**Hand-over note: four-indent crimping pliers with a digital display**

The customer assembles connectors for machines and switch cabinets. Its fitters crimp turned pin and socket contacts onto stranded wire of 0.14 to 6 mm². They now carry several tools and set them by trial. They want one hand tool that presses four indents into the barrel and shows the gap it is set to.

**Contacts**
- There are twelve types, 1.6 to 7 mm over the widest part. The front end lies 14 to 25 mm beyond the middle of the crimp, depending on type.
- The largest barrel is 5 mm outside and is crimped to a 2.7 mm gap.

**Targets**
- Closed gap adjustable from 0.7 to 2.7 mm, in steps of 0.02 mm or finer. A supervisor must be able to secure the setting.
- Four indents, equal in depth within 0.05 mm.
- 2 kN on each indent, with no more than 350 N at the hand.
- The handles must not reopen until the crimp is within 0.05 mm of the set gap. They then open by themselves. A jammed crimp must be freeable.
- Open handles no more than 115 mm across where the hand pulls.
- Length at most 280 mm with the handles shut; mass at most 850 g complete.
- 50,000 crimps between overhauls, with finished crimps counted.
- Powered by a cell that any shop sells, changed on site without tools.
- Dry indoor use, 0 to 40 °C, with oily hands.

**Business**
- 2,000 a year, at a factory cost of no more than €190.
- The maker is a mid-sized hand-tool firm. It has presses, laser cutting, machining, grinding and an assembly shop. Its regular suppliers cover forgings, castings, plastics, springs, heat treatment, plating, electronics and standard parts.

---

## What the hand has to deliver

With the palm 170 mm from the crimp axis, a full crimp at the widest gap would take an estimated 400 N, 50 N too many. The handles therefore put the palm at 195 mm, in a tool 272 mm long: 400 × 170 / 195 = 349 N.

The worst load is 350 N at the hand, which gives 350 × 0.195 = 68.3 N m. Three cases follow from it:

- a full crimp, with 2 kN on each indenter
- squeezing against a ratchet that bars the way
- forcing the handles open against their end stop

## Four indents from one movement

| Option | Result |
|---|---|
| Two jaws with fixed dies | One die pair for each setting; no 0.02 mm steps |
| Four links, one per indenter | Two joints per link at 0.03 mm play can put a tip 0.06 mm out, over the 0.05 mm allowed |
| **Four ramps inside one ring** | All ramps are ground in one part, and one rotation drives all four |

I take the ring. A 40 mm carrier turns with the moving handle and holds four radial indenters. Their heads climb the ramps of a ring that stands still.

Each ramp is one arc, steep at first for a quick approach and flatter at the end. The tips open to 8.1 mm at the widest setting and to 7.6 mm at the 2.7 mm setting, so the 7 mm contact passes. The swing is 21.2°, which puts the open grips about 113 mm apart across their outsides at the palm.

The slope at the end of the stroke is 0.21 to 0.26, depending on the setting. Grease has a friction of about 0.08, so the ramps release by themselves.

Each indenter has an R12 crown on a ramp of R29.6, over 6.7 mm of width. Contact pressure is 0.418 × √(2,000 × 210,000 / (6.7 × 20.2)) ≈ 740 MPa. That calls for hardened tool steel, ground after hardening.

## Setting the gap without moving the handles' stop

Moving the handles' end stop would be simple. From 0.7 to 2.7 mm, though, it shifts the closed position by 11.8°, or 40 mm at the palm, and the ratchet's release would have to move too. A stepped selector needs 101 positions.

Instead I turn the ring. Its arm is 39.7 mm long and is moved by an M5 × 0.8 spindle, so the indenters finish on another stretch of ramp. The handles always stop on the same lugs.

- The ring swings 14.8° in 12.7 knob turns, for a drawn gap of 3.04 to 0.52 mm.
- The spindle carries 68.3 / 0.0397 = 1.7 kN. That is 144 MPa in its 3.9 mm relief.
- Nut and bearing both swivel, because the arm's end moves on an arc.
- A clamp screw presses a brass pad on a 4.5 mm waist, so that marks stay off the 4.95 mm journal.

A linear scale at the ring would read the gap more directly. The cost aim decides for a bought 24-pulse encoder on the spindle. At the widest setting one pulse is 0.227 mm per turn / 24 = 0.0095 mm.

## Plates that pass each other

The frame plates stand 8.2 mm apart and carry the journal. The lever plates run 0.15 mm outside them at the head. They then step inward by 2.05 mm, so that both handles are 12 mm over the plates and both grips 20 mm thick.

All four are 1.9 mm sheet. The highest nominal bending stress I find is in the frame plates at a pin hole 92 mm from the axis: 36.1 N m / 100 mm³ = 361 MPa. The lever plates reach 307 MPa where they narrow to 14 mm. C45, hardened and tempered to yield at 490 MPa or more, is enough there against yielding and saves cost. The frame plates, whose bores wear, are 42CrMo4. Notches at the holes and fatigue over 50,000 crimps are not in these sums and have to be worked out.

## No early release

A rack on the lever has 11 teeth at 1.35°. A two-way pawl holds from 13.6° open. At the 2.7 mm setting the tips are then 5.6 mm apart, still clear of the 5 mm barrel.

The pawl drops 0.1° before the stop, which undoes 2 × 5.63 × 0.00175 = 0.02 mm. The pawl's pin is eccentric, so this point is set before riveting. A screwdriver through the back of the grip frees a jam.

Squeezing against the barring pawl gives 68.3 / 0.0452 = 1.5 kN, or 100 MPa of shear in the pin's two tenons. On the rack's two rivets, 16 mm apart, it also puts a moment of up to 34.4 N m. The inner one then takes 34.4 / 0.016 + 730 = 2.9 kN, or 191 MPa of shear in its tenons. Forcing the handles open gives 68.3 / 0.033 = 2.1 kN on the stop rivet, or 169 MPa of shear in its 3.95 mm tail. The bending of pin, rack rivets and tail is to be worked out before release and tested; if they yield, they must be thicker or hardened.

## Twelve contacts, one locator

Loose bushes get lost. A 40 mm drum with twelve pockets turns on a lengthened carrier pin, and the tails of two other pins index it. Neighbouring pockets are 7.32 mm apart. The two largest, 7.7 and 7 mm, would run into each other side by side, so wide pockets alternate with narrow ones.

The drum is aluminium and weighs about 70 g. In steel it would weigh 200 g and take the tool past 850 g.

## Display between the plates

The 8.2 mm gap sets the cell. A CR2025 fits under the board. A CR2032 would leave 0.05 mm for a 0.3 mm contact leaf. The cell sits in a drawer pulled out by a fingernail.

Bare glass would leave splinters within reach after a drop. A clear polycarbonate pane, 1 mm thick, is glued into the cover's window and lies 0.3 mm below the plate's face.

## Materials and processes at 2,000 a year

Blanking dies don't pay for so many contours, but small moulds do.

| Pieces | Material | Process and what it asks |
|---|---|---|
| Frame plates; lever plates | 42CrMo4; C45 | Laser, form the levers' step, ream, harden, chrome; one thickness |
| Carrier | 42CrMo4 | Turn, drill, broach, harden, grind; guides run right through |
| Ring, indenters | O1 | Mill or turn, harden, grind; ramps end in a cutter's radius |
| Rack, pawl | 42CrMo4 | Laser, finish the teeth, harden; rounded roots |
| Spindle, carrier pins, locator post | 42CrMo4 | Turn; thread relief, clip grooves |
| Nut; clamp pad | Phosphor bronze; brass | Turn |
| Spindle bearing, rack spacers | 11SMnPb30 | Mill; turn |
| Spacer rivets, cross pins | C10C | Head or turn, upset in place |
| Stop rivet, rack rivets, pawl pin | 23MnB4, unhardened | Turn, upset in place; they bear the hand's force |
| Locator, knob | 6061-T6 | Turn, drill, anodise |
| Knob bracket | DC01 | Laser, bend |
| Springs; cell contacts | Spring steel; phosphor bronze | Coil; form strip |
| Grip cores; pads | PP; TPE | Mould, then overmould; drafted core |
| Display cover, board carrier | ABS | Mould; even walls |
| Display pane | Polycarbonate | Punch from 1 mm sheet; rounded corners |
| Cell drawer; lead duct | Acetal; PA6 | Mould |
| Board | FR4 | Etch, place, reflow |

Bought: encoder, count switch, buttons, display glass, foam tape, cell, screws, washer and retaining clips.

## Order of assembly

1. Stand the rivets in the rear lever plate.
2. Fit rivets, count switch, lead duct and pawl to the rear frame plate. Lay it on the lever plate and add the rack.
3. Load the carrier with springs and indenters and slide the ring over. Add nut, bearing and spindle, and lay this head in.
4. Glue the pane into the display unit's cover. Lay in the unit, then the front frame plate. Upset the stop rivet, which the lever plate will cover.
5. Add the clamp pad, the screws from behind and the front lever plate. Push in the carrier pins and clip them.
6. Set the pawl's pin, rivet, and hook in the tension springs.
7. Fit encoder, bracket, knob, grips, locator and cell. Calibrate on a 2 mm gauge pin, once the board has its controller.

## Check against the brief

| Target | Verdict |
|---|---|
| Gap 0.7 to 2.7 mm | Met: 0.52 to 3.04 mm drawn; play adds an estimated 0.1 mm |
| Steps of 0.02 mm, setting secured | Met: 0.0095 mm at worst; clamp screw |
| Indents equal within 0.05 mm | To be tested |
| 350 N for 2 kN per indent | To be tested. At 3.04 mm the ramps alone need 4 × 2,000 × 0.00563 / 0.195 = 231 N; with friction I estimate 349 N |
| Release within 0.05 mm | Not shown: 0.02 mm by design, once the pin is set, but the give of indenters, ring and plates under 2 kN adds to it; to be worked out and measured on crimps |
| Opens by itself | To be tested |
| Jam freed | By design: a screwdriver reaches the pawl; the force it takes is to be tested |
| 115 mm across | Met: about 113 mm |
| 280 mm long | Met: 272 mm |
| 850 g | Not shown: an estimated 730 g plus a 70 g locator makes 800 g, too close for an estimate; to be weighed |
| 50,000 crimps; counting | Life to be tested. Counting and display **missed**: nothing is counted or shown until a low-power controller that drives the glass is chosen and placed on the board; its draw on the cell has to be worked out |
| All twelve contacts | Locator covers the ranges: pockets 1.8 to 7.7 mm wide, floors 14 to 25 mm behind the crimp. Which depth goes with which width is assumed; the buyer's contact drawings must settle it. Entry between the tips met for 7 mm at the 2.7 mm setting; to be checked for each type and tested at smaller settings, where the tips open less (about 4.6 mm at 0.7 mm) |
| Common cell, no tools | Met: CR2025 in a drawer |
| Dry use, oily hands | Met for dry use: joints greased, nothing sealed; hold with oily hands to be tested. 0 to 40 °C not shown: the data sheets of display glass, encoder, switches, cell and grease must cover it |
| €190 | Not costed, which must be done before release; laser-cut plates, C45 levers and the bought encoder serve it |

Weak spots, all still open:

- The hand force is the price of one arc that serves every setting and still releases. With 1 N to spare on an estimate, it must be measured; if it is too high, the ramps must be flatter at the wide settings.
- The return over the last tooth has little to spare: an estimated 0.31 N m against 0.19 N m for the handle's weight. If it sticks, the opening spring must be stronger.
- The encoder has no index, so a knob turned with the cell out calls for recalibration; the controller must ask for it after a cell change.
- The clamp screw needs a loose key, for the supervisor to keep.
- The display unit and count switch are riveted in; the buyer must say whether repair at the maker's will do.
- The display cover keeps sharp inside corners, which need radii before the mould is cut.
- The opening spring touches the rack's rounded corner when fully open; the corner must be cut back.
- Fitting the grips wears their catches to an estimated 0.4 mm. A pull test must show that they hold, or the barbs must change.

To the buyer: the model that follows has the board without its controller, and that holds up the tool's release.

design.py (build123d, millimetres) builds the pieces and their assembly, and ends with product, the parts list, where each made piece names the folder of its shop programs. Its other words: bodies: what moves as one, the first standing still; joins: how the copies of a body hold; joints: a tree, each at 0 in the pose drawn; after: joints that move first; holds_by: the pair that keeps a setting, or hand, or load; stops: copies that meet at the end of a range; loops: pins that close a linkage; couples: gears, screws, belts and cables; followers: pushed along until they touch; springs: their two ends; cables: drawn only; order: each copy with the way it comes from, and how far; show: about six seconds of the product at work; stands: false if it is held, hung or bolted down; comes_out: pulls right out; bends: pressed aside as the other moves; in_place: wound, tied or threaded where it sits; limbs: a latch, tab or flap that bends as part of its piece; yearly: how many are made in a year; spec: the ratings, loads, sizes and flows of such a product. Part 1 of 2:

FILE: design.py
"""Four-indent ratchet crimping pliers with a digital display of the crimp gap."""
from functools import cache
from math import atan2, cos, degrees, dist, radians, sin, sqrt, tan

from build123d import *

# Pieces are drawn about the crimp axis and the middle plane, with the handles along +x, shut.


def polar(radius, angle):
    return (radius * cos(radians(angle)), radius * sin(radians(angle)))


def on(place, x, y, *radius):
    """A point or corner of another frame."""
    return (*tuple((place * Pos(x, y)).position)[:2], *radius)


PLATE, GAP = 1.9, 8.2
INNER, OUTER = GAP / 2, GAP / 2 + PLATE
CHEEK_IN = OUTER + 0.15
CHEEK_OUT = CHEEK_IN + PLATE
HEAD_R, CHEEK_R, CHEEK_HOLE = 29.5, 25.7, 18.5
STEP_X, STEP_ANGLE, STEP_R = 47, 27, 2 * PLATE
MIDLINE, HALF_JAW = -4.5, 4.5  # the stop lugs meet on the midline, this far from each plate's edge
LUG_X, LUG_R = 75, 3.2
RIVET_D, RIVET_BODY, RIVET_SINK = 3.1, 5.5, 4.2
PIVOT_BODY = 4.45  # the rivets that clamp the rack
PIN_D, PIN_BODY, PIN_SINK = 2.5, 3.5, 3.2  # shouldered cross pins back the rack and anchor the springs
HEAD_RIVET, GUIDE_PIN = (17.1, 26.8), (51.5, 3.6)
STOP_R, STOP_ANGLE, STOP_NECK, NECK_L, STOP_HOLE, STOP_SLOT = 33, -51, 3.5, 6.4, 4, 4.7  # opening stop
SWING, AJAR = 21.2, 2.75  # whole stroke, and what is left of it with the pawl two teeth from the end

# Carrier, indenters and cam ring; crowns, ramps, guides and journal are ground after hardening, and run in MoS2 grease
CARRIER_D, CARRIER_FIT, LEAD_IN = 40, 40.06, 0.3  # the journal that the handles turn on
BORE, FUNNEL = 8.5, 1.6
PIN_SQUARE, BOLT_D, BOLT_SEAT, BOLT_HOLE, BOLT_HEAD, BOLT_HEAD_H = 20, 4.97, 5, 5.1, 7.5, 1.3  # the shanks slide into the carrier by hand
BOLTS = [(x * PIN_SQUARE / 2, y * PIN_SQUARE / 2) for x, y in ((1, 1), (-1, 1), (-1, -1), (1, -1))]
CLIP_BORE, CLIP_D, CLIP_T, CLIP_GROOVE, TAIL = 4, 9, 0.7, 0.75, 3.4  # DIN 6799 clips and their grooves
CLIP_Z = -CHEEK_OUT - 0.25  # with room for the plates' scatter
SOCKET, SOCKET_DEPTH = 3, 2  # a key holds the post while the locator's screw is turned
GUIDE_D, GUIDE_SEAT, GUIDE_SQUARE, GUIDE_R = 7, 7.5, 3.6, 0.6
INDENTER_L, STEM_L, STEM_D, STEM_SQUARE, TIP_LAND, TIP_ANGLE = 20.2, 12, 4.4, 3.5, 0.45, 18
INDENTER_D, CROWN_R, CROWN_SHIFT = 6.95, 12, 2.8  # the crown leans with its ramp, so that it bears in the middle of the head
RING_D, RING_T, ARM_L, ARM_W, FORK, FORK_ROOT, FORK_R = 57, 7.9, 39.7, 16, 5.3, 35.2, 0.76
RAMP_RUN_ON, RAMP_END_R = 7, 3.5  # room for the crown's heel
ADJUST, SETTING = 14.8, 9.6  # the ring's whole swing, with room for the play of pins and nut at the narrow end, and its place for a gap of 1.32
# Between the tips, by the carrier's angle in the ring; the ramps rise 1 in 5 or more, so that they let go at twice the grease's friction
GAPS = {-SWING: 8.1, 0: 3.04, ADJUST: 0.52}
CROWN_PATH = Edge.make_three_point_arc(*[on(Rot(0, 0, angle), gap / 2 + INDENTER_L - CROWN_R, -CROWN_SHIFT) for angle, gap in GAPS.items()])
RAMP_CENTRE, RAMP_R = tuple(CROWN_PATH.arc_center)[:2], CROWN_PATH.radius + CROWN_R
RAMP_OPEN, RAMP_SHUT = [degrees(atan2(end.Y - RAMP_CENTRE[1], end.X - RAMP_CENTRE[0])) for end in (CROWN_PATH @ 0, CROWN_PATH @ 1)]


def tip_radius(angle):
    """How far a tip stands from the axis, at that angle of the carrier in the ring."""
    x, y = on(Rot(0, 0, -angle), *RAMP_CENTRE)
    return x + sqrt(CROWN_PATH.radius**2 - (y + CROWN_SHIFT) ** 2) + CROWN_R - INDENTER_L


# Adjuster: heights run along the spindle from the trunnions
TRUNNION, TRUNNION_D, TRUNNION_HOLE, TRUNNION_BACK = (39.5, 15.2), 8.38, 8.5, 9
NUT_D, NUT_EYE, NUT_T, STUB_D, STUB_END, SLOT_W = 7.9, 8, 7.9, 3.6, OUTER - 0.2, 4.3
BLOCK_W, BLOCK_T, BLOCK_FOOT, BLOCK_TOP, POST_TOP, POST_X, SCREW_HOLE = 20, 7.9, -5, 7.5, 12.8, 7.7, 6
THREAD, PITCH, SPINDLE_TIP, SPINDLE_END = 5, 0.8, -31, 27
COLLAR_D, COLLAR_H, RELIEF_D, RELIEF_L, JOURNAL_D = 7.5, 2.1, 3.9, 1.5, 4.95  # the ring's arm stops on the collar at the widest gap
WAIST_D, WAIST_L, SLUG_D, SLUG_L, CLAMP_L = 4.5, 4, 3.2, 2.5, 6  # the clamp screw presses a brass pad on a waist of the journal
CLAMP_TIP = -WAIST_D / 2 - SLUG_L
LEAD_WAY, LEAD_WAY_W, LEAD_WAY_DEPTH = 5.7, 1.6, 0.9  # the count switch's leads cross the block in a groove
SHAFT_D, SHAFT_FLAT, KNOB_BORE = 3.96, 1.5, 4
ENCODER_W, ENCODER_T, ENCODER_ROTOR = 11, 10, 7
BRACKET_T, BRACKET_R, BRACKET_GAP, BRACKET_H, BRACKET_HOLE = 1.52, 1, 13, 9.3, 4.1
BRACKET_TOP = POST_TOP + BRACKET_T
HUB_D, HUB_FOOT, KNOB_FOOT, RIBS_FOOT, KNOB_TOP = 8, BRACKET_TOP + 0.1, 16.3, 27.3, 36.3
KNOB_D, RIBS_D, RIBS, FLUTE_D, FLUTE_DEPTH = 20.5, 21, 56, 2, 0.17
KNOB_FLOOR, GRUB_AT = 29, 21.5
FLUTE_R = (RIBS_D + FLUTE_D) / 2 - FLUTE_DEPTH


def lean(ring_angle):
    """The spindle's slant, for that angle of the ring."""
    x, y = polar(ARM_L, -ring_angle)
    return -degrees(atan2(TRUNNION[0] - x, TRUNNION[1] - y))


NUT_AT, LEAN = polar(ARM_L, -SETTING), lean(SETTING)

# Ratchet and opening spring
RACK_T, RACK_IN, RACK_OUT, RACK_RELIEF = 3.04, 53.55, 62.7, 60.2
TEETH, TOOTH_PITCH, LAST_TOOTH, TOOTH_DEPTH, TOOTH_ROOT = 11, 1.35, 15.5, 0.65, 0.42  # they hold from 13.6 degrees open, and let go 0.1 from the stop
RACK_RIVETS, RACK_HOLE, RACK_FOOT, RACK_END, SPRING_PIN = [(59, -12.8), (75, -12.8)], 4.5, -16.8, 79.5, (73, -22.3)
PAWL_ANGLE, PAWL_TILT, PAWL_L, PAWL_HUB, PAWL_BORE, NOSE_W, NOSE_ROOT, NOSE_R = 12, 43, 5.2, 6.4, 4, 1.3, 2.6, 0.3
PAWL_AT, PAWL_ANCHOR = polar(66.3, PAWL_ANGLE), (92, 9.3)
PAWL_EYE, EYE_D, EYE_BOSS = polar(4.5, -21), 1.6, 3.4
# The pawl's pin is eccentric: before it is riveted, a spanner turns it until the pawl drops as the lugs meet (0.3 degrees of stroke each way)
THROW, THROW_ANGLE, THROW_D, FLANGE_D, FLANGE_FLATS, PAWL_PLAY = 0.25, 53, 3.95, 6, 5, 0.13
PAWL_PIN = on(Pos(*PAWL_AT), *polar(-THROW, THROW_ANGLE))
RELEASE_AT, RELEASE_D = on(Pos(*PAWL_AT), *polar(5.3, -18)), 3.2  # a screwdriver through here frees an unfinished stroke
SPACER_D, SPACER_BORE, SPACER_L = 6, 4.6, (GAP - RACK_T) / 2
# The duct carries the pawl, and shuts the count switch's leads in against the rear plate, under the rack
DUCT = [(48.6, 0.8, 2), (66.3, 0.8, 2), (66.3, 9.5, 1), (68.1, 11.3, 1.5), (68.1, 17, 3), (56, 23, 3), (50.6, 22.8, 0.5), (50.6, 8.5, 2), (48.6, 6, 2)]
DUCT_WAY, DUCT_W, DUCT_DEPTH, DUCT_T = [(67, 7), (63, 7), (55, 20.6), (50, 20.6)], 1.8, 1.2, SPACER_L - PAWL_PLAY
SWITCH_AT, SWITCH_PITCH, SWITCH_T, PLUNGER_X, PLUNGER_TOP = (73.5, 2.3), 6.5, 5.8, -1.5, 7.7
PLUNGER_STROKE, PLUNGER_PRESS = 2.5, 1.9  # it has switched by the time the pawl lets go
SWITCH_SCREWS = [(SWITCH_AT[0] + side * SWITCH_PITCH / 2, SWITCH_AT[1]) for side in (-1, 1)]

# Locator
DRUM_D, DRUM_H, DRUM_BORE, SEAT_D, SEAT_DEPTH, RECESS_D, RECESS_DEPTH = 40, 24, 5, 8, 10, 9.5, 17
POCKETS, FIRST_POCKET, NOTCH_D, NOTCH_DEPTH, LIFT, POST_HOLE = 12, 5, 5.2, 3, 3, 7.5
POCKET_SIZES = [1.8, 7.7, 2.2, 7, 2.7, 6.2, 3.2, 5.6, 3.7, 5.1, 4.2, 4.6]  # wide ones between narrow ones; each size is 1 deeper than the next smaller
POCKET_HOLES = [(polar(PIN_SQUARE / sqrt(2), 45 + i * 360 / POCKETS), d, FIRST_POCKET + sorted(POCKET_SIZES).index(d)) for i, d in enumerate(POCKET_SIZES)]
DRUM_FACE = CLIP_Z - CLIP_T
POST_END = DRUM_FACE - RECESS_DEPTH - LIFT
MID = DRUM_H - DRUM_FACE  # the middle plane above the floor

# Display unit, in its own frame about the middle of the window
DISPLAY = Pos(-14.4, 38.6) * Rot(0, 0, 20)
WINDOW, WINDOW_R, VIEW, BEZEL_TOP = (30, 16), 3, (22.5, 9), 5.7
MODE_KEY, POWER_KEY, KEY_HOLE, KEY_D, KEY_BODY = (14.8, -3.8), (19, -3.8), 2.8, 2.2, (3.4, 4.4, 1.8)
UNIT_SCREWS = {2.5: (-18.2, -12.1), 2: (22.3, -8.6)}
UNIT = [(-21.8, -16.4, 2.5), (-15.5, -16.4, 2.5), (-12, -11.6, 3), (9, -11.6, 3), (12.5, -14, 3), (31.5, -14, 2.5), (16.1, 13.7, 8.5), (-21.8, 13.7, 9.5)]
BOARD_Z, BOARD_T, BOARD_INSET, WALL, CEILING, DRAFT = 0.2, 0.8, 1.5, 1.3, 3.1, 1
BOARD_TOP = BOARD_Z + BOARD_T
PEGS, PEG_D, PEG_H, PEG_HOLE = [(-17.8, 4), (17, -1.5)], 1.9, 1.5, 2.1  # they keep the drawer's channel from spreading
LCD_W, LCD_TOP, LCD_FOOT, LCD_LEDGE, LCD_Z, LCD_T, LCD_ROW = 25, 5.3, -7.7, 2, 2.1, 1.5, -8.6
LCD_PINS, LCD_PIN_HOLE = [(2 * i - 9, LCD_ROW) for i in range(10)], 0.7
TAPES, TAPE = [(-11.3, 0), (7.7, 0)], (2, 10, LCD_Z - BOARD_TOP)  # foam tape under the glass
PANE, PANE_R, PANE_T = (24.4, 11.8), 1, 1  # it keeps splinters of the glass in
WIRE_PADS, WIRE_HOLE = [(15 + 1.5 * i, -11.2) for i in range(4)], 0.6
CELL_D, CELL_H, CELL_Y, CELL_PLAY = 20, 2.5, 2, 0.2  # CR2025
DRAWER_W, DRAWER_H, DRAWER_FLOOR, DRAWER_END, DRAWER_Z, TAB_H = 27.4, 4.1, 1, -7.2, -INNER + 0.05, 3.1  # it fills its opening
PULL_W, PULL_OUT, NAIL_SLOT = 12, 2.8, (8, 1.4)  # a loop for a fingernail on the drawer's centre line
FINGER, FINGER_ROOT, FINGER_END, SLIT, CATCH_Y, CATCH_H = 1.2, -4.5, 6.3, 1, 5.5, 0.6
CELL_Z = DRAWER_Z + DRAWER_FLOOR
STRIP, STRIP_R, LEAF_L, LEAF_FOOT = 0.3, 1, 10, 4  # cell contacts
LEAF_FREE = 4  # both leaves are bent this many degrees further than they sit: 0.7 at the tip, 1 to 1.5 N on the cell
MINUS_AT, MINUS_W, MINUS_ANGLE = (0, 5.5), 3, 2.6
PLUS_AT, PLUS_W, PLUS_ANGLE, PLUS_Z = (9.8, -9.6), 2, 7.7, -3
TAG_W, TAG_HOLE, TAGS = 0.8, 1, (1.3, 3.6)
HEEL_X, HEEL_R, HEEL_L, HEEL_HOLE = 4.9, 0.6, 1.4, 1.5  # the minus contact's tag

# Grips, in their own frame: x from the mouth, y outward from the inner face
GRIP_X, LEVER_GRIP_X, GRIP_WALL, PAD = 51.6, 52.2, 2.75, 1.5
FRAME_GRIP = Pos(GRIP_X, MIDLINE + HALF_JAW - GRIP_WALL)
LEVER_GRIP = Pos(LEVER_GRIP_X, MIDLINE - HALF_JAW + GRIP_WALL) * Rot(180, 0, 0)
# rows: x, inner side, outer side, half thickness, fullness of the outer side
FRAME_HORN = [(0, 21, 39, 8.2, 5), (0.2, 17, 41.5, 9.5, 5), (2, 11, 43.5, 10, 5), (5, 6.5, 42.5, 10, 4.5), (9, 2.5, 36, 10, 4), (14, 0.3, 31, 10, 3.5), (23, 0, 25.5, 10, 3)]
LEVER_HORN = [(0, 17, 34.5, 8.2, 5), (0.2, 13, 36, 9.5, 5), (2, 8, 37.5, 10, 5), (5, 3.5, 35, 10, 4.5), (9, 0.8, 31.5, 10, 4), (14, 0, 28.5, 10, 3.5), (23, 0, 24.5, 10, 3)]
GRIP_ROWS = [(34, 0, 23, 10, 2.8), (54, 0, 23.5, 10, 2.8), (73, 0, 24, 10, 2.8), (91, 0, 25, 10, 2.8), (110, 0, 23.5, 10, 2.8), (128, 0, 21.5, 10, 2.8), (146, 0, 19, 10, 2.8), (162, 0, 18, 9.5, 2.8),
             (172, 0, 18, 9.5, 2.8), (177, 0, 16.5, 9.5, 2.8), (180.5, 0.8, 13.5, 8, 2.8), (182, 2.4, 10.7, 5.6, 2.8), (182.5, 3.5, 9.3, 4, 2.8)]
PAD_EDGE = [(13.5, 34), (18, 22), (23.5, 15), (30.5, 13), (40, 14.5), (58, 16.4), (76, 18.3), (91, 20.8), (106, 20.7), (123, 18.5), (140, 15.5), (154, 11.3), (167, 8.2), (178, 7.7), (187, 7.7)]
# the room for the plates: x, their outer edge, the arch over it
HANDLE = [(20, 19.5, 2), (33, 16.5, 3), (125, 14, 3.5), (174, 11, 1.5)]
FRAME_MOUTH, LEVER_MOUTH = [(-1, 37.5, 0.5), (5, 36, 1.5), (12, 28, 3)], [(-1, 34, 0.5), (4, 30.5, 1), (11, 24, 2.5)]
HANDLE_L, END_WALL, CORE_DRAFT = HANDLE[-1][0], 1.1, 0.47
HANDLE_RIVETS = [(56, 9), (112, 8), (168, 6.2)]
BARB_X, BARB_L, BARB_H = 142.5, 7, 0.85  # the plates' barbs stand in two windows of each grip
JAW_SLOT, TAPER_END, TAPER_W = 29.5, 38, 5
THUMB_AT, THUMB_R, THUMB_DEPTH = (-3, 33), 30, 1.6


def outline(corners):
    """A face from corners (x, y, radius)."""
    with BuildLine() as line:
        FilletPolyline([c[:2] for c in corners], radius=[c[2] for c in corners], close=True)
    face = Face(line.wire())
    return face if face.normal_at().Z > 0 else -face


def turned(*profile):
    """A solid of revolution about z, from points (diameter, z)."""
    with BuildPart() as part:
        with BuildSketch(Plane.XZ):
            Polygon(*[(d / 2, z) for d, z in profile], align=None)
        revolve(axis=Axis.Z)
    return part.part


def inner_edge(x):
    """The plates' inner edge in a grip."""
    return GRIP_WALL + (END_WALL - GRIP_WALL) * x / HANDLE_L


def handle_corners(grip):
    """A plate inside its grip: out along the outer edge, back past the barb and the stop lug."""
    edge = lambda x, out=0: (x, inner_edge(x) - out)
    lug, tip = LUG_X - grip.position.X, GRIP_WALL - HALF_JAW
    corners = [*[(x, y, 20) for x, y, _ in HANDLE[:-1]], (*HANDLE[-1][:2], 3), (*edge(HANDLE_L), 3),
               (*edge(BARB_X + BARB_L - 0.2), 1), (*edge(BARB_X + 4, BARB_H), 1), (*edge(BARB_X + 0.1, BARB_H), 0.2), (*edge(BARB_X + 0.1), 0),
               (*edge(lug + LUG_R), 1), (lug + LUG_R, tip, LUG_R - 0.7), (lug - LUG_R, tip, LUG_R - 0.7), (lug - LUG_R, GRIP_WALL, 1)]
    return [on(grip, *c) for c in corners]


FRAME_RIVETS = [HEAD_RIVET, *[on(FRAME_GRIP, *at) for at in HANDLE_RIVETS]]
LEVER_RIVETS = [on(LEVER_GRIP, *at) for at in HANDLE_RIVETS]
FRAME_PINS, LEVER_PINS = [GUIDE_PIN, PAWL_ANCHOR], [SPRING_PIN]
STOP_AT = polar(STOP_R, STOP_ANGLE)


def frame_face(front):
    """A frame plate without its drilled holes."""
    lobe = [on(DISPLAY, -22, -21, 25), on(DISPLAY, -22, 14.2, 9.5), on(DISPLAY, 16.5, 14.2, 9), (16.5, 40.8, 18)]
    notch = [(27.8, 40, 3), (28.7, 22.2, 1), (50.7, 22.2, 1), (51.6, 30, 1), (55, 30, 2), (62, 22, 10)]
    throat = [(47.6, MIDLINE + HALF_JAW, 2), (47.4, -14, 35), (35.5, -30.5, 8)]
    play = degrees((SLOT_W - STUB_D) / 2 / ARM_L)
    with BuildSketch() as plate:
        add(outline([(-HEAD_R, -HEAD_R, HEAD_R), (-HEAD_R, *lobe[0][1:]), *lobe[1:], *notch, *handle_corners(FRAME_GRIP), *throat]))
        SlotArc(CenterArc((0, 0), ARM_L, 0, play - ADJUST, mode=Mode.PRIVATE), SLOT_W, mode=Mode.SUBTRACT)  # its lower end stops the nut
        if front:
            with Locations(DISPLAY):
                RectangleRounded(*WINDOW, WINDOW_R, mode=Mode.SUBTRACT)
                with Locations(MODE_KEY):
                    Circle(KEY_HOLE / 2, mode=Mode.SUBTRACT)
    return plate.sketch


def frame_plate(side):
    with BuildPart() as plate:
        extrude(frame_face(side > 0).moved(Pos(0, 0, side * INNER)), PLATE, dir=(0, 0, side))
        Hole(CARRIER_FIT / 2)
        with Locations(TRUNNION):
            Hole(TRUNNION_HOLE / 2)
        with Locations(Plane((0, 0, side * OUTER), (1, 0, 0), (0, 0, side))):
            with Locations(*[(x, side * y) for x, y in FRAME_RIVETS + [PAWL_PIN] + [STOP_AT] * (side > 0)]):
                CounterSinkHole(RIVET_D / 2, RIVET_SINK / 2, counter_sink_angle=90)
            with Locations(*[(x, side * y) for x, y in FRAME_PINS]):
                CounterSinkHole(PIN_D / 2, PIN_SINK / 2, counter_sink_angle=90)
        for d, at in UNIT_SCREWS.items():  # tapped in front, clear behind
            with Locations(on(DISPLAY, *at)):
                Hole(d / 2 + 0.1 * (side < 0))
        if side > 0:
            with Locations(on(DISPLAY, *POWER_KEY)):
                Hole(KEY_HOLE / 2)
        else:
            with Locations(STOP_AT):
                Hole(STOP_HOLE / 2)
            with Locations(*SWITCH_SCREWS):  # M2
                Hole(1)
            with Locations(*[on(DISPLAY, *at) for at in PEGS]):
                Hole(PEG_HOLE / 2)
            with Locations(RELEASE_AT):
                Hole(RELEASE_D / 2)
    return plate.part


def make_front_frame_plate():
    return frame_plate(1)


def make_rear_frame_plate():
    return frame_plate(-1)

def lever_face(front, stretch=0):
    """A lever plate without its drilled holes; stretch lengthens it at the step, for the blank."""
    handle = [(52.7, -38.9, 3), *[(*on(LEVER_GRIP, x, y - 1), 8) for x, y, _ in LEVER_MOUTH[2:]], *handle_corners(LEVER_GRIP)]
    upper, lower = 47.5, 257  # where the straight edges leave the round cheek
    knee = (CHEEK_R - (MIDLINE - HALF_JAW) * sin(radians(upper))) / cos(radians(upper))
    play = degrees((STOP_SLOT - STOP_HOLE) / 2 / STOP_R)
    with BuildSketch() as plate:
        Circle(CHEEK_R)
        add(outline([(*polar(CHEEK_R, lower), 0), *[(x + stretch, y, r) for x, y, r in handle], (knee, MIDLINE - HALF_JAW, 6), (*polar(CHEEK_R, upper), 0)]))
        Circle(CHEEK_HOLE / 2, mode=Mode.SUBTRACT)
        if not front:  # its end stops the opening
            SlotArc(CenterArc((0, 0), STOP_R, STOP_ANGLE - 1, SWING + 1 - play, mode=Mode.PRIVATE), STOP_SLOT, mode=Mode.SUBTRACT)
    return plate.sketch


def step_line(h):
    """The lever plates' step from the cheek down to the handle, at that height over their inner face."""
    knee = STEP_X + (STEP_R + h) * tan(radians(STEP_ANGLE / 2))
    foot = knee + (CHEEK_IN - INNER) / tan(radians(STEP_ANGLE))
    return [(-40, CHEEK_IN + h, 0), (knee, CHEEK_IN + h, STEP_R + h), (foot, INNER + h, STEP_R + PLATE - h), (245, INNER + h, 0)]

def across(side, corners):
    """A section in x and z, drawn out across the whole tool."""
    return extrude(Plane.XZ * outline([(x, side * z, r) for x, z, r in corners]), 60, both=True, mode=Mode.PRIVATE)


def lever_plate(side):
    sheet = across(side, step_line(0) + step_line(PLATE)[::-1])
    with BuildPart() as plate:
        extrude(lever_face(side > 0), 2 * CHEEK_OUT, both=True)
        add(sheet, mode=Mode.INTERSECT)
        with Locations(*BOLTS):
            Hole(BOLT_HOLE / 2)
        with Locations(Plane((0, 0, side * OUTER), (1, 0, 0), (0, 0, side))):
            with Locations(*[(x, side * y) for x, y in LEVER_RIVETS + RACK_RIVETS]):
                CounterSinkHole(RIVET_D / 2, RIVET_SINK / 2, counter_sink_angle=90)
            with Locations(*[(x, side * y) for x, y in LEVER_PINS]):
                CounterSinkHole(PIN_D / 2, PIN_SINK / 2, counter_sink_angle=90)
    return plate.part


def make_front_lever_plate():
    return lever_plate(1)


def make_rear_lever_plate():
    return lever_plate(-1)


def rivet_end(side, d, sink):
    """A tenon upset flush into its countersink, from the shoulder outward."""
    return [(d, side * INNER), (d, side * (OUTER - (sink - d) / 2)), (sink, side * OUTER), (0, side * OUTER)]


def shoulder_rivet(body, d=RIVET_D, sink=RIVET_SINK):
    return turned(*rivet_end(-1, d, sink)[::-1], (body, -INNER), (body, INNER), *rivet_end(1, d, sink))


def make_spacer_rivet():
    return shoulder_rivet(RIVET_BODY)


def make_pivot_rivet():
    return shoulder_rivet(PIVOT_BODY)


# a neck for the opening spring's hook, and a tail that runs in the rear cheek's slot
STOP_SHANK = [(0, -CHEEK_OUT), (STOP_HOLE - 0.05, -CHEEK_OUT), (STOP_HOLE - 0.05, -INNER), (RIVET_BODY, -INNER), (RIVET_BODY, -NECK_L / 2),
              (STOP_NECK, -NECK_L / 2), (STOP_NECK, NECK_L / 2), (RIVET_BODY, NECK_L / 2), (RIVET_BODY, INNER)]


def make_stop_rivet():
    return turned(*STOP_SHANK, *rivet_end(1, RIVET_D, RIVET_SINK))


def make_cross_pin():
    return shoulder_rivet(PIN_BODY, PIN_D, PIN_SINK)


FLANGE_Z = RACK_T / 2 + PAWL_PLAY


def pawl_pin(rear_end, front_end):
    with BuildPart() as pin:
        add([turned((0, -INNER), *rear_end), turned((0, INNER), *front_end)])
        with BuildSketch(Plane.XY.offset(-INNER)), Locations((THROW, 0)):
            Circle(THROW_D / 2)
        extrude(amount=GAP)
        with BuildSketch(Plane.XY.offset(FLANGE_Z)):
            Circle(FLANGE_D / 2)
            Rectangle(FLANGE_D, FLANGE_FLATS, mode=Mode.INTERSECT)
        extrude(amount=INNER - FLANGE_Z)
    return pin.part


def make_pawl_pin():
    return pawl_pin(rivet_end(-1, RIVET_D, RIVET_SINK), rivet_end(1, RIVET_D, RIVET_SINK))


def make_spacer():
    return turned((SPACER_BORE, 0), (SPACER_D, 0), (SPACER_D, SPACER_L), (SPACER_BORE, SPACER_L))


def make_lead_duct():
    with BuildPart() as duct:
        extrude(outline(DUCT).moved(Pos(0, 0, DUCT_T)), DUCT_T, dir=(0, 0, -1), taper=DRAFT)
        with BuildSketch():
            with BuildLine():
                FilletPolyline(DUCT_WAY, radius=2.5)
                offset(amount=DUCT_W / 2)
            make_face()
        extrude(amount=DUCT_DEPTH, mode=Mode.SUBTRACT)
        with Locations(GUIDE_PIN):
            Hole(PIN_BODY / 2 - 0.02)
        with Locations(PAWL_PIN):
            Hole(THROW_D / 2 + THROW + 0.05)
    return duct.part


def make_carrier():
    with BuildPart() as carrier:
        add(turned((BORE, -CHEEK_IN), (CARRIER_D, -CHEEK_IN), (CARRIER_D, CHEEK_IN), (CHEEK_HOLE, CHEEK_IN), (BORE, CHEEK_IN - FUNNEL)))
        chamfer(carrier.edges().filter_by(GeomType.CIRCLE).sort_by(SortBy.RADIUS)[-2:], LEAD_IN)
        with Locations(*BOLTS):
            Hole(BOLT_SEAT / 2)
        with PolarLocations(CARRIER_D / 2, 4), Locations(Rot(0, 90, 0)):
            Cylinder(GUIDE_D / 2, CARRIER_D - 2 * GUIDE_SEAT, mode=Mode.SUBTRACT)
        for plane in (Plane.YZ, Plane.XZ):
            with BuildSketch(plane):
                RectangleRounded(GUIDE_SQUARE, GUIDE_SQUARE, GUIDE_R)
            extrude(amount=CARRIER_D / 2, both=True, mode=Mode.SUBTRACT)
    return carrier.part


def make_indenter():
    """Along x from its tip; the tip's edge lies along y."""
    flank = TIP_LAND / 2 + STEM_L * tan(radians(TIP_ANGLE))
    with BuildPart() as indenter:
        with BuildSketch():
            Polygon((0, 0), (0, STEM_D / 2), (STEM_L, STEM_D / 2), (STEM_L, INDENTER_D / 2), (INDENTER_L + 1, INDENTER_D / 2), (INDENTER_L + 1, 0), align=None)
        revolve(axis=Axis.X)
        with BuildSketch(Plane.XZ), Locations((INDENTER_L - CROWN_R, CROWN_SHIFT)):  # the crown bears on its ramp along a line
            Circle(CROWN_R)
        extrude(amount=INDENTER_D, both=True, mode=Mode.INTERSECT)
        with BuildSketch(Plane.YZ):  # four flats keep it from turning
            Circle(STEM_D)
            Rectangle(STEM_SQUARE, STEM_SQUARE, mode=Mode.SUBTRACT)
        extrude(amount=STEM_L, mode=Mode.SUBTRACT)
        with BuildSketch(Plane.XZ):
            for side in (-1, 1):
                Polygon((0, side * TIP_LAND / 2), (STEM_L, side * flank), (0, side * flank), align=None)
        extrude(amount=STEM_D, both=True, mode=Mode.SUBTRACT)
    return indenter.part


def ramp_face():
    """One ramp: an arc off the axis, steepest where the stroke begins."""
    with BuildSketch() as pocket:
        with BuildLine():
            ramp = CenterArc(RAMP_CENTRE, RAMP_R, RAMP_OPEN - RAMP_RUN_ON, RAMP_SHUT - RAMP_OPEN + 3 * RAMP_RUN_ON)
            end = JernArc(ramp @ 0, -(ramp % 0), RAMP_END_R, -165)
            Line(ramp @ 1, end @ 1)
        make_face()
    return pocket.sketch


def ring_face():
    with BuildSketch() as ring:
        Circle(RING_D / 2)
        with Locations((ARM_L / 2, 0)):
            SlotCenterToCenter(ARM_L, ARM_W)
        fillet(ring.vertices().filter_by_position(Axis.X, RING_D / 2 - 3, RING_D / 2 - 0.1), 4)
    return ring.sketch


def make_cam_ring():
    with BuildPart() as ring:
        with BuildSketch():
            add(ring_face())
            Circle(CARRIER_FIT / 2, mode=Mode.SUBTRACT)
            with PolarLocations(0, 4):
                add(ramp_face(), mode=Mode.SUBTRACT)
            with Locations((ARM_L, 0)):
                Circle(NUT_EYE / 2, mode=Mode.SUBTRACT)
        extrude(amount=RING_T / 2, both=True)
        with BuildSketch(Plane.XZ), Locations((FORK_ROOT + ARM_W, 0)):  # the fork that the spindle passes through
            RectangleRounded(2 * ARM_W, FORK, FORK_R)
        extrude(amount=ARM_W, both=True, mode=Mode.SUBTRACT)
    return ring.part


BOLT_TOP = CHEEK_OUT + BOLT_HEAD_H
BOLT_CROWN = [(BOLT_HEAD - 0.4, BOLT_TOP), (BOLT_HEAD, BOLT_TOP - 0.2)]


def bolt_shank(end):
    """From the tail's end up to the head."""
    return [(BOLT_D - 2 * LEAD_IN, end), (BOLT_D, end + LEAD_IN), (BOLT_D, CHEEK_OUT), (BOLT_HEAD, CHEEK_OUT)]


def bolt(end):
    with BuildPart() as pin:
        add(turned((0, end), *bolt_shank(end), *BOLT_CROWN[::-1], (0, BOLT_TOP)))
        with BuildSketch(Plane.XY.offset(CLIP_Z)):  # clip groove
            Circle(BOLT_D)
            Circle(CLIP_BORE / 2, mode=Mode.SUBTRACT)
        extrude(amount=-CLIP_GROOVE, mode=Mode.SUBTRACT)
    return pin.part


def make_carrier_pin():
    return bolt(-CHEEK_OUT - TAIL)


def make_locator_post():
    with BuildPart() as post:
        add(bolt(POST_END))
        with BuildSketch(Plane.XY.offset(BOLT_TOP)):
            RegularPolygon(SOCKET / 2, 6, major_radius=False)
        extrude(amount=-SOCKET_DEPTH, mode=Mode.SUBTRACT)
        with Locations((0, 0, BOLT_TOP)):
            Hole(SOCKET / 2, SOCKET_DEPTH + 1)
        with Locations(Pos(0, 0, POST_END) * Rot(180, 0, 0)):  # M3
            Hole(1.5, POST_HOLE)
    return post.part


def make_locator():
    with BuildPart() as drum:
        add(turned((DRUM_BORE, 0), (DRUM_D, 0), (DRUM_D, 1 - DRUM_H), (DRUM_D - 2, -DRUM_H), (RECESS_D, -DRUM_H), (RECESS_D, -RECESS_DEPTH),
                   (SEAT_D, -RECESS_DEPTH), (SEAT_D, -SEAT_DEPTH), (DRUM_BORE, -SEAT_DEPTH)))
        for at, d, depth in POCKET_HOLES:
            with Locations(at):
                Hole(d / 2, depth)
        with PolarLocations(PIN_SQUARE, POCKETS):  # the tails of two carrier pins index it
            Hole(NOTCH_D / 2, NOTCH_DEPTH)
    return drum.part


def make_swivel_nut():
    with BuildPart() as nut:
        Cylinder(NUT_D / 2, NUT_T)
        Cylinder(STUB_D / 2, 2 * STUB_END)
        with Locations(Rot(90, 0, 0)):
            Cylinder(THREAD / 2, NUT_D, mode=Mode.SUBTRACT)
    return nut.part


def make_spindle_bearing():
    with BuildPart() as block:
        with Locations((0, (BLOCK_FOOT + POST_TOP) / 2)):
            Box(BLOCK_W, POST_TOP - BLOCK_FOOT, BLOCK_T)
        with Locations((0, 0, (OUTER - TRUNNION_BACK) / 2)):
            Cylinder(TRUNNION_D / 2, OUTER + TRUNNION_BACK)
        with Locations((0, POST_TOP)):  # the encoder's seat
            Box(ENCODER_W + 0.1, 2 * (POST_TOP - BLOCK_TOP), BLOCK_T, mode=Mode.SUBTRACT)
        with Locations((0, LEAD_WAY, -BLOCK_T / 2)):
            Box(BLOCK_W, LEAD_WAY_W, 2 * LEAD_WAY_DEPTH, mode=Mode.SUBTRACT)
        with Locations(Pos(0, POST_TOP) * Rot(-90, 0, 0)):
            Hole(THREAD / 2)
            with Locations((-POST_X, 0), (POST_X, 0)):  # M2
                Hole(1, SCREW_HOLE)
        with Locations(Pos(0, 0, -TRUNNION_BACK) * Rot(180, 0, 0)):  # M4 for the clamp screw
            Hole(2, TRUNNION_BACK)
    return block.part


RELIEF_TOP, FLAT_FOOT = BLOCK_FOOT - COLLAR_H, BLOCK_TOP - 0.5
SPINDLE = [(0, SPINDLE_TIP), (THREAD - 1.2, SPINDLE_TIP), (THREAD, SPINDLE_TIP + 0.6), (THREAD, RELIEF_TOP - RELIEF_L), (RELIEF_D, RELIEF_TOP - RELIEF_L), (RELIEF_D, RELIEF_TOP),
           (COLLAR_D, RELIEF_TOP), (COLLAR_D, BLOCK_FOOT), (JOURNAL_D, BLOCK_FOOT), (JOURNAL_D, FLAT_FOOT), (SHAFT_D, FLAT_FOOT), (SHAFT_D, SPINDLE_END), (0, SPINDLE_END)]


def make_spindle():
    with BuildPart() as spindle:
        add(turned(*SPINDLE))
        with BuildSketch():
            Circle(JOURNAL_D)
            Circle(WAIST_D / 2, mode=Mode.SUBTRACT)
        extrude(amount=WAIST_L / 2, both=True, mode=Mode.SUBTRACT)
        with Locations((0, SHAFT_FLAT, FLAT_FOOT)):  # drives the encoder and takes the knob's screw
            Box(THREAD, THREAD, SPINDLE_END, align=(Align.CENTER, Align.MIN, Align.MIN), mode=Mode.SUBTRACT)
    return spindle.part


def make_clamp_pad():
    with BuildPart() as pad:
        Cylinder(SLUG_D / 2, SLUG_L, align=(Align.CENTER, Align.CENTER, Align.MIN))
    return pad.part


def make_knob():
    with BuildPart() as knob:
        add(turned((KNOB_BORE, HUB_FOOT), (HUB_D, HUB_FOOT), (HUB_D, KNOB_FOOT), (KNOB_D, KNOB_FOOT), (KNOB_D, RIBS_FOOT), (RIBS_D, RIBS_FOOT),
                   (RIBS_D, KNOB_TOP - 0.5), (RIBS_D - 1, KNOB_TOP), (0, KNOB_TOP), (0, KNOB_FLOOR), (KNOB_BORE, KNOB_FLOOR)))
        with BuildSketch(Plane.XY.offset(RIBS_FOOT)), PolarLocations(FLUTE_R, RIBS):  # flutes between the ribs
            Circle(FLUTE_D / 2)
        extrude(amount=KNOB_TOP, mode=Mode.SUBTRACT)
        with Locations(Pos(0, KNOB_D / 2, GRUB_AT) * Rot(-90, 0, 0)):  # M3
            Hole(1.5, KNOB_D / 2)
    return knob.part


def make_knob_bracket():
    half, foot = BRACKET_GAP / 2, BRACKET_TOP - BRACKET_H
    leg = [(half, POST_TOP, BRACKET_R), (half, foot, 0), (half + BRACKET_T, foot, 0), (half + BRACKET_T, BRACKET_TOP, BRACKET_R + BRACKET_T)]
    with BuildPart() as bracket:
        with BuildSketch(Plane.YZ):
            add(outline(leg + [(-y, z, r) for y, z, r in leg[::-1]]))
        extrude(amount=BLOCK_W / 2, both=True)
        Hole(BRACKET_HOLE / 2)
        with Locations((-POST_X, 0), (POST_X, 0)):
            Hole(1.1)
    return bracket.part


def tooth_corners():
    """From the relief in which the pawl swings over, along the teeth, to the rack's tip."""
    corners = [(*polar(RACK_RELIEF, LAST_TOOTH - 0.8), 0.6)]
    for i in range(TEETH):
        crest = LAST_TOOTH + i * TOOTH_PITCH
        corners += [(*polar(RACK_OUT, crest - 0.055), 0), (*polar(RACK_OUT, crest + 0.055), 0), (*polar(RACK_OUT - TOOTH_DEPTH, crest + TOOTH_PITCH / 2), TOOTH_ROOT)]
    return corners[:-1] + [(*polar(RACK_RELIEF - 0.3, crest + 0.8), 0.8)]


def rack_face(teeth=None):
    nose = SWITCH_AT[1] - PLUNGER_TOP + PLUNGER_PRESS  # presses the count switch
    back = [(*polar(RACK_IN / cos(radians(3)), 20), 5), (*polar(RACK_IN / cos(radians(11)), 6), RACK_IN)]  # an arc about the pivot, past the guide pin
    with BuildSketch() as rack:
        add(outline([(52.3, RACK_FOOT, 5), (RACK_END, RACK_FOOT, 4), (RACK_END, nose, 1), (LUG_X - 3, nose, 1), (LUG_X - 3, -6.5, 1), (RACK_OUT, -6.5, 2.5),
                     (*polar(RACK_OUT, 5.5), 1), (*polar(RACK_RELIEF, 7.5), 1), *(teeth or tooth_corners()), *back]))
    return rack.sketch


def make_rack():
    with BuildPart() as rack:
        extrude(rack_face(), RACK_T / 2, both=True)
        with Locations(*RACK_RIVETS):
            Hole(RACK_HOLE / 2)
    return rack.part


def pawl_face(length=PAWL_L, corner=NOSE_R):
    """It trails either way from its middle position, and its square nose then stands against the teeth's flanks."""
    with BuildSketch() as pawl:
        Circle(PAWL_HUB / 2)
        add(outline([(0, NOSE_ROOT / 2, 0), (-length, NOSE_W / 2, corner), (-length, -NOSE_W / 2, corner), (0, -NOSE_ROOT / 2, 0)]))
        SlotCenterPoint([v / 2 for v in PAWL_EYE], PAWL_EYE, EYE_BOSS)
    return pawl.sketch


def make_pawl():
    with BuildPart() as pawl:
        extrude(pawl_face(), RACK_T / 2, both=True)
        Hole(PAWL_BORE / 2)
        with Locations(PAWL_EYE):
            Hole(EYE_D / 2)
    return pawl.part


TIP = tip_radius(SETTING - AJAR)
PAWL = Pos(*PAWL_AT) * Rot(0, 0, PAWL_ANGLE - PAWL_TILT)


def between(a, beyond_a, b, beyond_b):
    """The ends of a tension spring whose hooks reach so far beyond two points."""
    a, b = Vector(a), Vector(b)
    way = (b - a).normalized()
    return a - way * beyond_a, b + way * beyond_b


PAWL_WIRE, OPENING_WIRE = 0.4, 1.2  # the pawl spring takes a quarter turn between its eye and its pin
PAWL_HOOKS = between(on(PAWL, *PAWL_EYE), 0, PAWL_ANCHOR, (PIN_BODY + PAWL_WIRE) / 2)
OPENING_HOOKS = between(STOP_AT, (STOP_NECK + OPENING_WIRE) / 2, on(Rot(0, 0, -AJAR), *SPRING_PIN), (PIN_BODY + OPENING_WIRE) / 2)
# The indenters' springs help to open the handles until the pawl swings back, and the pawl's is light, so that it drags little
# wire, outer diameter, coils, free length and fitted length; tension springs are measured over their hooks, to the middle of the wire
SPRINGS = {"indenter": (0.6, 6.6, 4, 12, TIP + STEM_L - GUIDE_SEAT), "locator": (0.8, 7.6, 5, 16, RECESS_DEPTH + LIFT - SEAT_DEPTH),
           "pawl": (PAWL_WIRE, 4.4, 25, 18.3, dist(*PAWL_HOOKS)), "opening": (OPENING_WIRE, 7, 27, 44.5, dist(*OPENING_HOOKS))}


def spring(name):
    wire, outer, _, _, length = SPRINGS[name]
    return turned((outer - 2 * wire, 0), (outer, 0), (outer, length), (outer - 2 * wire, length))


def make_indenter_spring():
    return spring("indenter")


def make_locator_spring():
    return spring("locator")


def make_pawl_spring():
    return spring("pawl")


def make_opening_spring():
    return spring("opening")


def unit_face(inset=0):
    """The display unit's outline."""
    face = outline(UNIT)
    return Face(face.outer_wire().offset_2d(-inset)) if inset else face


WIRE_GATE, WIRE_GATE_SIZE = ((WIRE_PADS[0][0] + WIRE_PADS[-1][0]) / 2, UNIT[4][1]), (5, 2 * WALL + 1, 4.6)

def make_display_cover():
    with BuildPart() as cover:
        extrude(unit_face().moved(Pos(0, 0, BOARD_Z)), INNER - BOARD_Z, dir=(0, 0, 1), taper=DRAFT)
        extrude(unit_face(WALL).moved(Pos(0, 0, BOARD_Z)), CEILING - BOARD_Z, dir=(0, 0, 1), mode=Mode.SUBTRACT)
        with BuildSketch(Plane.XY.offset(INNER)):  # bezel
            RectangleRounded(WINDOW[0] - 0.6, WINDOW[1] - 0.6, WINDOW_R - 0.3)
        extrude(amount=BEZEL_TOP - INNER)
        with BuildSketch(Plane.XY.offset(CEILING)):  # room for the glass
            with Locations((0, (LCD_TOP + LCD_FOOT + LCD_LEDGE) / 2)):
                Rectangle(LCD_W + 0.6, LCD_TOP - LCD_FOOT - LCD_LEDGE + 0.6)
        extrude(amount=INNER - CEILING - 0.2, mode=Mode.SUBTRACT)
        with BuildSketch(Plane.XY.offset(BOARD_TOP)):  # bosses that clamp the board
            for d, at in UNIT_SCREWS.items():
                with Locations(at):
                    Circle(d / 2 + 1.4)
        extrude(amount=CEILING - BOARD_TOP)
        with BuildSketch():
            RectangleRounded(*VIEW, 0.5)
        extrude(amount=BEZEL_TOP, mode=Mode.SUBTRACT)
        with BuildSketch(Plane.XY.offset(BEZEL_TOP - PANE_T)):  # the pane's seat
            RectangleRounded(PANE[0] + 0.2, PANE[1] + 0.2, PANE_R)
        extrude(amount=2 * PANE_T, mode=Mode.SUBTRACT)
        for d, at in [*[(d + 0.2, at) for d, at in UNIT_SCREWS.items()], (KEY_HOLE, MODE_KEY), (KEY_HOLE, POWER_KEY)]:
            with Locations(at):
                Hole(d / 2)
        with Locations((*WIRE_GATE, BOARD_Z)):  # way out for the wires
            Box(*WIRE_GATE_SIZE, mode=Mode.SUBTRACT)
    return cover.part


def make_display_pane():
    with BuildPart() as pane:
        with BuildSketch():
            RectangleRounded(*PANE, PANE_R)
        extrude(amount=PANE_T)
    return pane.part


DRAWER_FACE = UNIT[-1][1]
PULL = [(PULL_W / 2, DRAWER_FACE, 0.5), (PULL_W / 2, DRAWER_FACE + PULL_OUT, 2), (-PULL_W / 2, DRAWER_FACE + PULL_OUT, 2), (-PULL_W / 2, DRAWER_FACE, 0.5)]
DRAWER = [(-DRAWER_W / 2, DRAWER_END, 0.4), (DRAWER_W / 2, DRAWER_END, 0.4), (DRAWER_W / 2, 8.4, 0.4), (15.1, 8.4, 0.5), (21.7, -3.6, 0.5), (28.5, -3.6, 1),
          (30.3, 1.3, 2), (21.2, 4.6, 1), UNIT[-2], *PULL, (-DRAWER_W / 2, DRAWER_FACE, 1)]


def catch_face(side, play=0):
    """A barb on the drawer's side: it goes in on a flat ramp, and comes out over one of 45 degrees."""
    foot, top = DRAWER_W / 2 - 0.2, DRAWER_W / 2 + CATCH_H + 3 * play
    return outline([(side * x, CATCH_Y + y, 0) for x, y in ((foot, 0.7 + play), (top, -0.1 - play), (top, -0.8 - 12 * play), (foot, -2.4 - 3 * play))])


def make_board_carrier():
    side = DRAWER_W / 2 + 0.1
    channel = [(-side, 16, 0), (-side, -10.2, 1), (10, -10.2, 1), (13, -12.5, 1), (20.6, -12.5, 0.8), (19.4, -7.5, 0.8), (side, -7.5, 0.2), (side, 8.1, 0.4), (14.95, 8.1, 0.4), (21.55, -3.9, 0.7), (33, -3.9, 0), (33, 16, 0)]
    with BuildPart() as carrier:
        with BuildSketch(Plane.XY.offset(-INNER)):
            add(unit_face())
            add([outline(channel), catch_face(-1, 0.07), catch_face(1, 0.07)], mode=Mode.SUBTRACT)
        extrude(amount=INNER + BOARD_Z, taper=DRAFT)
        with BuildSketch(Plane.XY.offset(BOARD_Z)):  # cored out under the board
            add(outline([(-19.8, -8.5, 0.8), (-16, -8.5, 0.8), (-16, 10.5, 0.8), (-19.8, 7, 2)]))
            add(outline([(15.6, -5.8, 0.6), (20.6, -5.8, 0.6), (15.6, 3.2, 0.5)]))
            add(outline([(24.7, -12.6, 0.6), (29, -12.6, 0.6), (24.7, -4.9, 0.5)]))
        extrude(amount=-3, mode=Mode.SUBTRACT)
        with Locations(*[(*at, -INNER - PEG_H / 2) for at in PEGS]):
            Cylinder(PEG_D / 2, PEG_H)
        for d, at in UNIT_SCREWS.items():
            with Locations(at):
                Hole(d / 2 + 0.1)
    return carrier.part


def make_cell_drawer():
    """Both ends of its sides are stiff, and guide it; the fingers with the catches lie between them."""
    inner, outer = DRAWER_W / 2 - FINGER, DRAWER_W / 2 + 1
    slit = [(inner, FINGER_ROOT, 0.4), (inner, FINGER_END, 0.3), (outer, FINGER_END, 0), (outer, FINGER_END + SLIT, 0), (inner - SLIT, FINGER_END + SLIT, 0.5), (inner - SLIT, FINGER_ROOT, 0.4)]
    with BuildPart() as drawer:
        with BuildSketch():
            add(outline(DRAWER))
            for side in (-1, 1):
                add(catch_face(side))
                add(outline([(side * x, y, r) for x, y, r in slit]), mode=Mode.SUBTRACT)
            with Locations((0, DRAWER_FACE + NAIL_SLOT[1] / 2 + 0.2)):
                SlotOverall(*NAIL_SLOT, mode=Mode.SUBTRACT)
        extrude(amount=DRAWER_H, taper=DRAFT / 2)
        with BuildSketch(Plane.XY.offset(TAB_H)):  # tab and loop are lower
            Circle(2 * DRAWER_W)
            add(unit_face(-0.1), mode=Mode.SUBTRACT)
        extrude(amount=DRAWER_H, mode=Mode.SUBTRACT)
        with Locations((0, CELL_Y - CELL_PLAY, DRAWER_H)):
            Hole(CELL_D / 2 + CELL_PLAY, DRAWER_H - DRAWER_FLOOR)
        with BuildSketch(Plane.XY.offset(DRAWER_FLOOR)):  # cored out
            add(outline([(-12.4, 8.6, 0.6), (-9.6, 8.6, 0.6), (-4.6, 12.5, 0.5), (-12.4, 12.5, 0.6)]))
            add(outline([(4.6, 12.5, 0.5), (8.4, 9.6, 0.6), (17, 9.6, 0.5), (13.2, 12.5, 2)]))
        extrude(amount=DRAWER_H, mode=Mode.SUBTRACT)
    return drawer.part


TAG_HOLES = [(PLUS_AT[0] + x, PLUS_AT[1] + STRIP / 2) for x in TAGS]
HEEL_AT = (MINUS_AT[0], MINUS_AT[1] + HEEL_X - STRIP / 2)


def make_board():
    with BuildPart() as board:
        extrude(unit_face(BOARD_INSET), BOARD_T, dir=(0, 0, 1))
        for d, places in [*[(d + 0.2, [at]) for d, at in UNIT_SCREWS.items()], (LCD_PIN_HOLE, LCD_PINS), (WIRE_HOLE, WIRE_PADS), (TAG_HOLE, TAG_HOLES), (HEEL_HOLE, [HEEL_AT])]:
            with Locations(*places):
                Hole(d / 2)
    return board.part


def leaf(width, angle):
    """A contact strip: a foot along +x, and a leaf along -x that is bent toward +z."""
    line = lambda h: [(LEAF_FOOT, h, 0), (h * tan(radians(angle / 2)), h, STRIP_R + STRIP - h), (-LEAF_L * cos(radians(angle)) + h * sin(radians(angle)), LEAF_L * sin(radians(angle)) + h * cos(radians(angle)), 0)]
    with BuildPart() as strip:
        with BuildSketch(Plane.XZ):
            add(outline(line(0) + line(STRIP)[::-1]))
        extrude(amount=-width)
    return strip.part


def make_minus_contact():
    with BuildPart() as contact:
        add(leaf(MINUS_W, MINUS_ANGLE).moved(Pos(0, -MINUS_W / 2)))
        with BuildSketch(Plane.XZ):  # solder tag, bent through the board
            add(outline([(LEAF_FOOT, 0, 0), (HEEL_X, 0, HEEL_R), (HEEL_X, -HEEL_L, 0), (HEEL_X + STRIP, -HEEL_L, 0), (HEEL_X + STRIP, STRIP, HEEL_R + STRIP), (LEAF_FOOT, STRIP, 0)]))
        extrude(amount=TAG_W / 2, both=True)
    return contact.part


TAG_L = BOARD_TOP + 0.3 - PLUS_Z


def make_plus_contact():
    with BuildPart() as contact:
        add(leaf(PLUS_W, PLUS_ANGLE).moved(Pos(0, -PLUS_W)))
        with Locations(*[(x, 0) for x in TAGS]):  # solder tags
            Box(TAG_W, TAG_L, STRIP, align=(Align.CENTER, Align.MAX, Align.MIN))
    return contact.part


def grip_section(x, y0, y1, half, fullness):
    """The front half of a grip's section: nearly square inside, round outside, with 2 degrees of draft."""
    lean, points = tan(radians(2)), []
    for i in range(17):
        c, s = polar(1, i * 180 / 16)
        n = fullness if c > 0 else 7
        r = (abs(c) ** n + abs(s) ** n) ** (-1 / n)
        points.append(Vector(x, (y0 + y1) / 2 + ((y1 - y0) / 2 - lean * half * r * s) * r * c, half * r * s))
    ways = [Vector(0, -lean, way) * points[1].Z for way in (1, -1)]
    return Wire([Edge.make_spline(points, ways, parameters=list(range(17)), scale=False), Edge.make_line(points[-1], points[0])])


def grip_loft(rows):
    """The front half of a smooth body; the rows' corners are cut off first, so that it can't bulge."""
    mix = lambda a, b: tuple(0.75 * u + 0.25 * v for u, v in zip(a, b))
    rows = [rows[0], *[row for a, b in zip(rows, rows[1:]) for row in (mix(a, b), mix(b, a))][1:-1], rows[-1]]
    return Solid.make_loft([grip_section(*row) for row in rows])


@cache
def grip_bodies(frame):
    """The front halves of a grip's whole outside, of its hard core's outside, and of its soft pad."""
    rows = (FRAME_HORN if frame else LEVER_HORN) + GRIP_ROWS
    whole = grip_loft(rows)
    under = grip_loft([(x * (1 - PAD / rows[-1][0]), y0 - PAD, y1 - PAD, half - PAD, n) for x, y0, y1, half, n in rows])
    with BuildLine() as edge:
        Spline(*PAD_EDGE)
        Polyline(PAD_EDGE[-1], (PAD_EDGE[-1][0], 50), (PAD_EDGE[0][0], 50), PAD_EDGE[0])
    zone = Solid.extrude(Face(edge.wire()).moved(Pos(0, 0, -1)), (-0.4, -0.4, 13))
    core = whole - (zone - under)
    if frame:  # a dish for the thumb
        core -= Solid.make_sphere(THUMB_R).moved(Pos(*THUMB_AT, rows[3][3] - THUMB_DEPTH + THUMB_R) * Rot(90, 0, 0) * Rot(0, 0, 90))
    return whole, core, (whole & zone) - under


def grip_room(frame):
    """The room for the plates, which bear on its corners, and the slot for rack and lugs with its tapered end."""
    def section(x, top, arch, side=OUTER + 0.03, low=None):
        low, swell = low or inner_edge(x) - 0.03, 0.1 + abs(HANDLE_L + 1 - x) * tan(radians(CORE_DRAFT))
        half = [(low, side), (low + 0.6 * swell, side + swell), (top - 2.5 * swell, side + swell), (top + 0.05, side), (top + arch, side / 2)]
        return Wire.make_polygon([(x, y, z) for y, z in half] + [(x, y, -z) for y, z in half[::-1]])

    rows = (FRAME_MOUTH if frame else LEVER_MOUTH) + HANDLE
    room = Solid.make_loft([*[section(*row) for row in rows[:-1]], section(HANDLE_L + 0.1, *rows[-1][1:]), section(HANDLE_L + 4.5, 8, 1.5, 3.5, 3)], ruled=True)
    half = [(-1, OUTER + 0.45, 0), (JAW_SLOT, OUTER + 0.12, 0.4), (JAW_SLOT, TAPER_W / 2 + 0.5, 1), (TAPER_END, TAPER_W / 2 - 0.5, 1.5)]
    slot = Plane.XZ.offset(5) * outline(half + [(x, -z, r) for x, z, r in half[::-1]])
    return room + Solid.extrude(slot, (0, 5 + GRIP_WALL + 1.5, 0))


def barb_windows(reach=1):
    return [Solid.make_box(BARB_L, reach + GRIP_WALL, PLATE + 0.1).moved(Pos(BARB_X, -reach, z)) for z in (INNER - 0.1, -OUTER)]


def release_hole():
    """Through the frame grip's rear wall."""
    return Solid.make_cylinder(RELEASE_D / 2, 2 * OUTER, Plane((*on(FRAME_GRIP.inverse(), *RELEASE_AT), -3 * OUTER + 1)))


def both_halves(half):
    return half + half.mirror(Plane.XY)


@cache
def grip_core(frame):
    with BuildPart() as grip:
        add(both_halves(grip_bodies(frame)[1]))
        add([grip_room(frame), *barb_windows(), *[release_hole()] * frame], mode=Mode.SUBTRACT)
    return grip.part


def make_frame_grip():
    return grip_core(True)


def make_lever_grip():
    return grip_core(False)


def make_frame_pad():
    return both_halves(grip_bodies(True)[2])


def make_lever_pad():
    return both_halves(grip_bodies(False)[2])
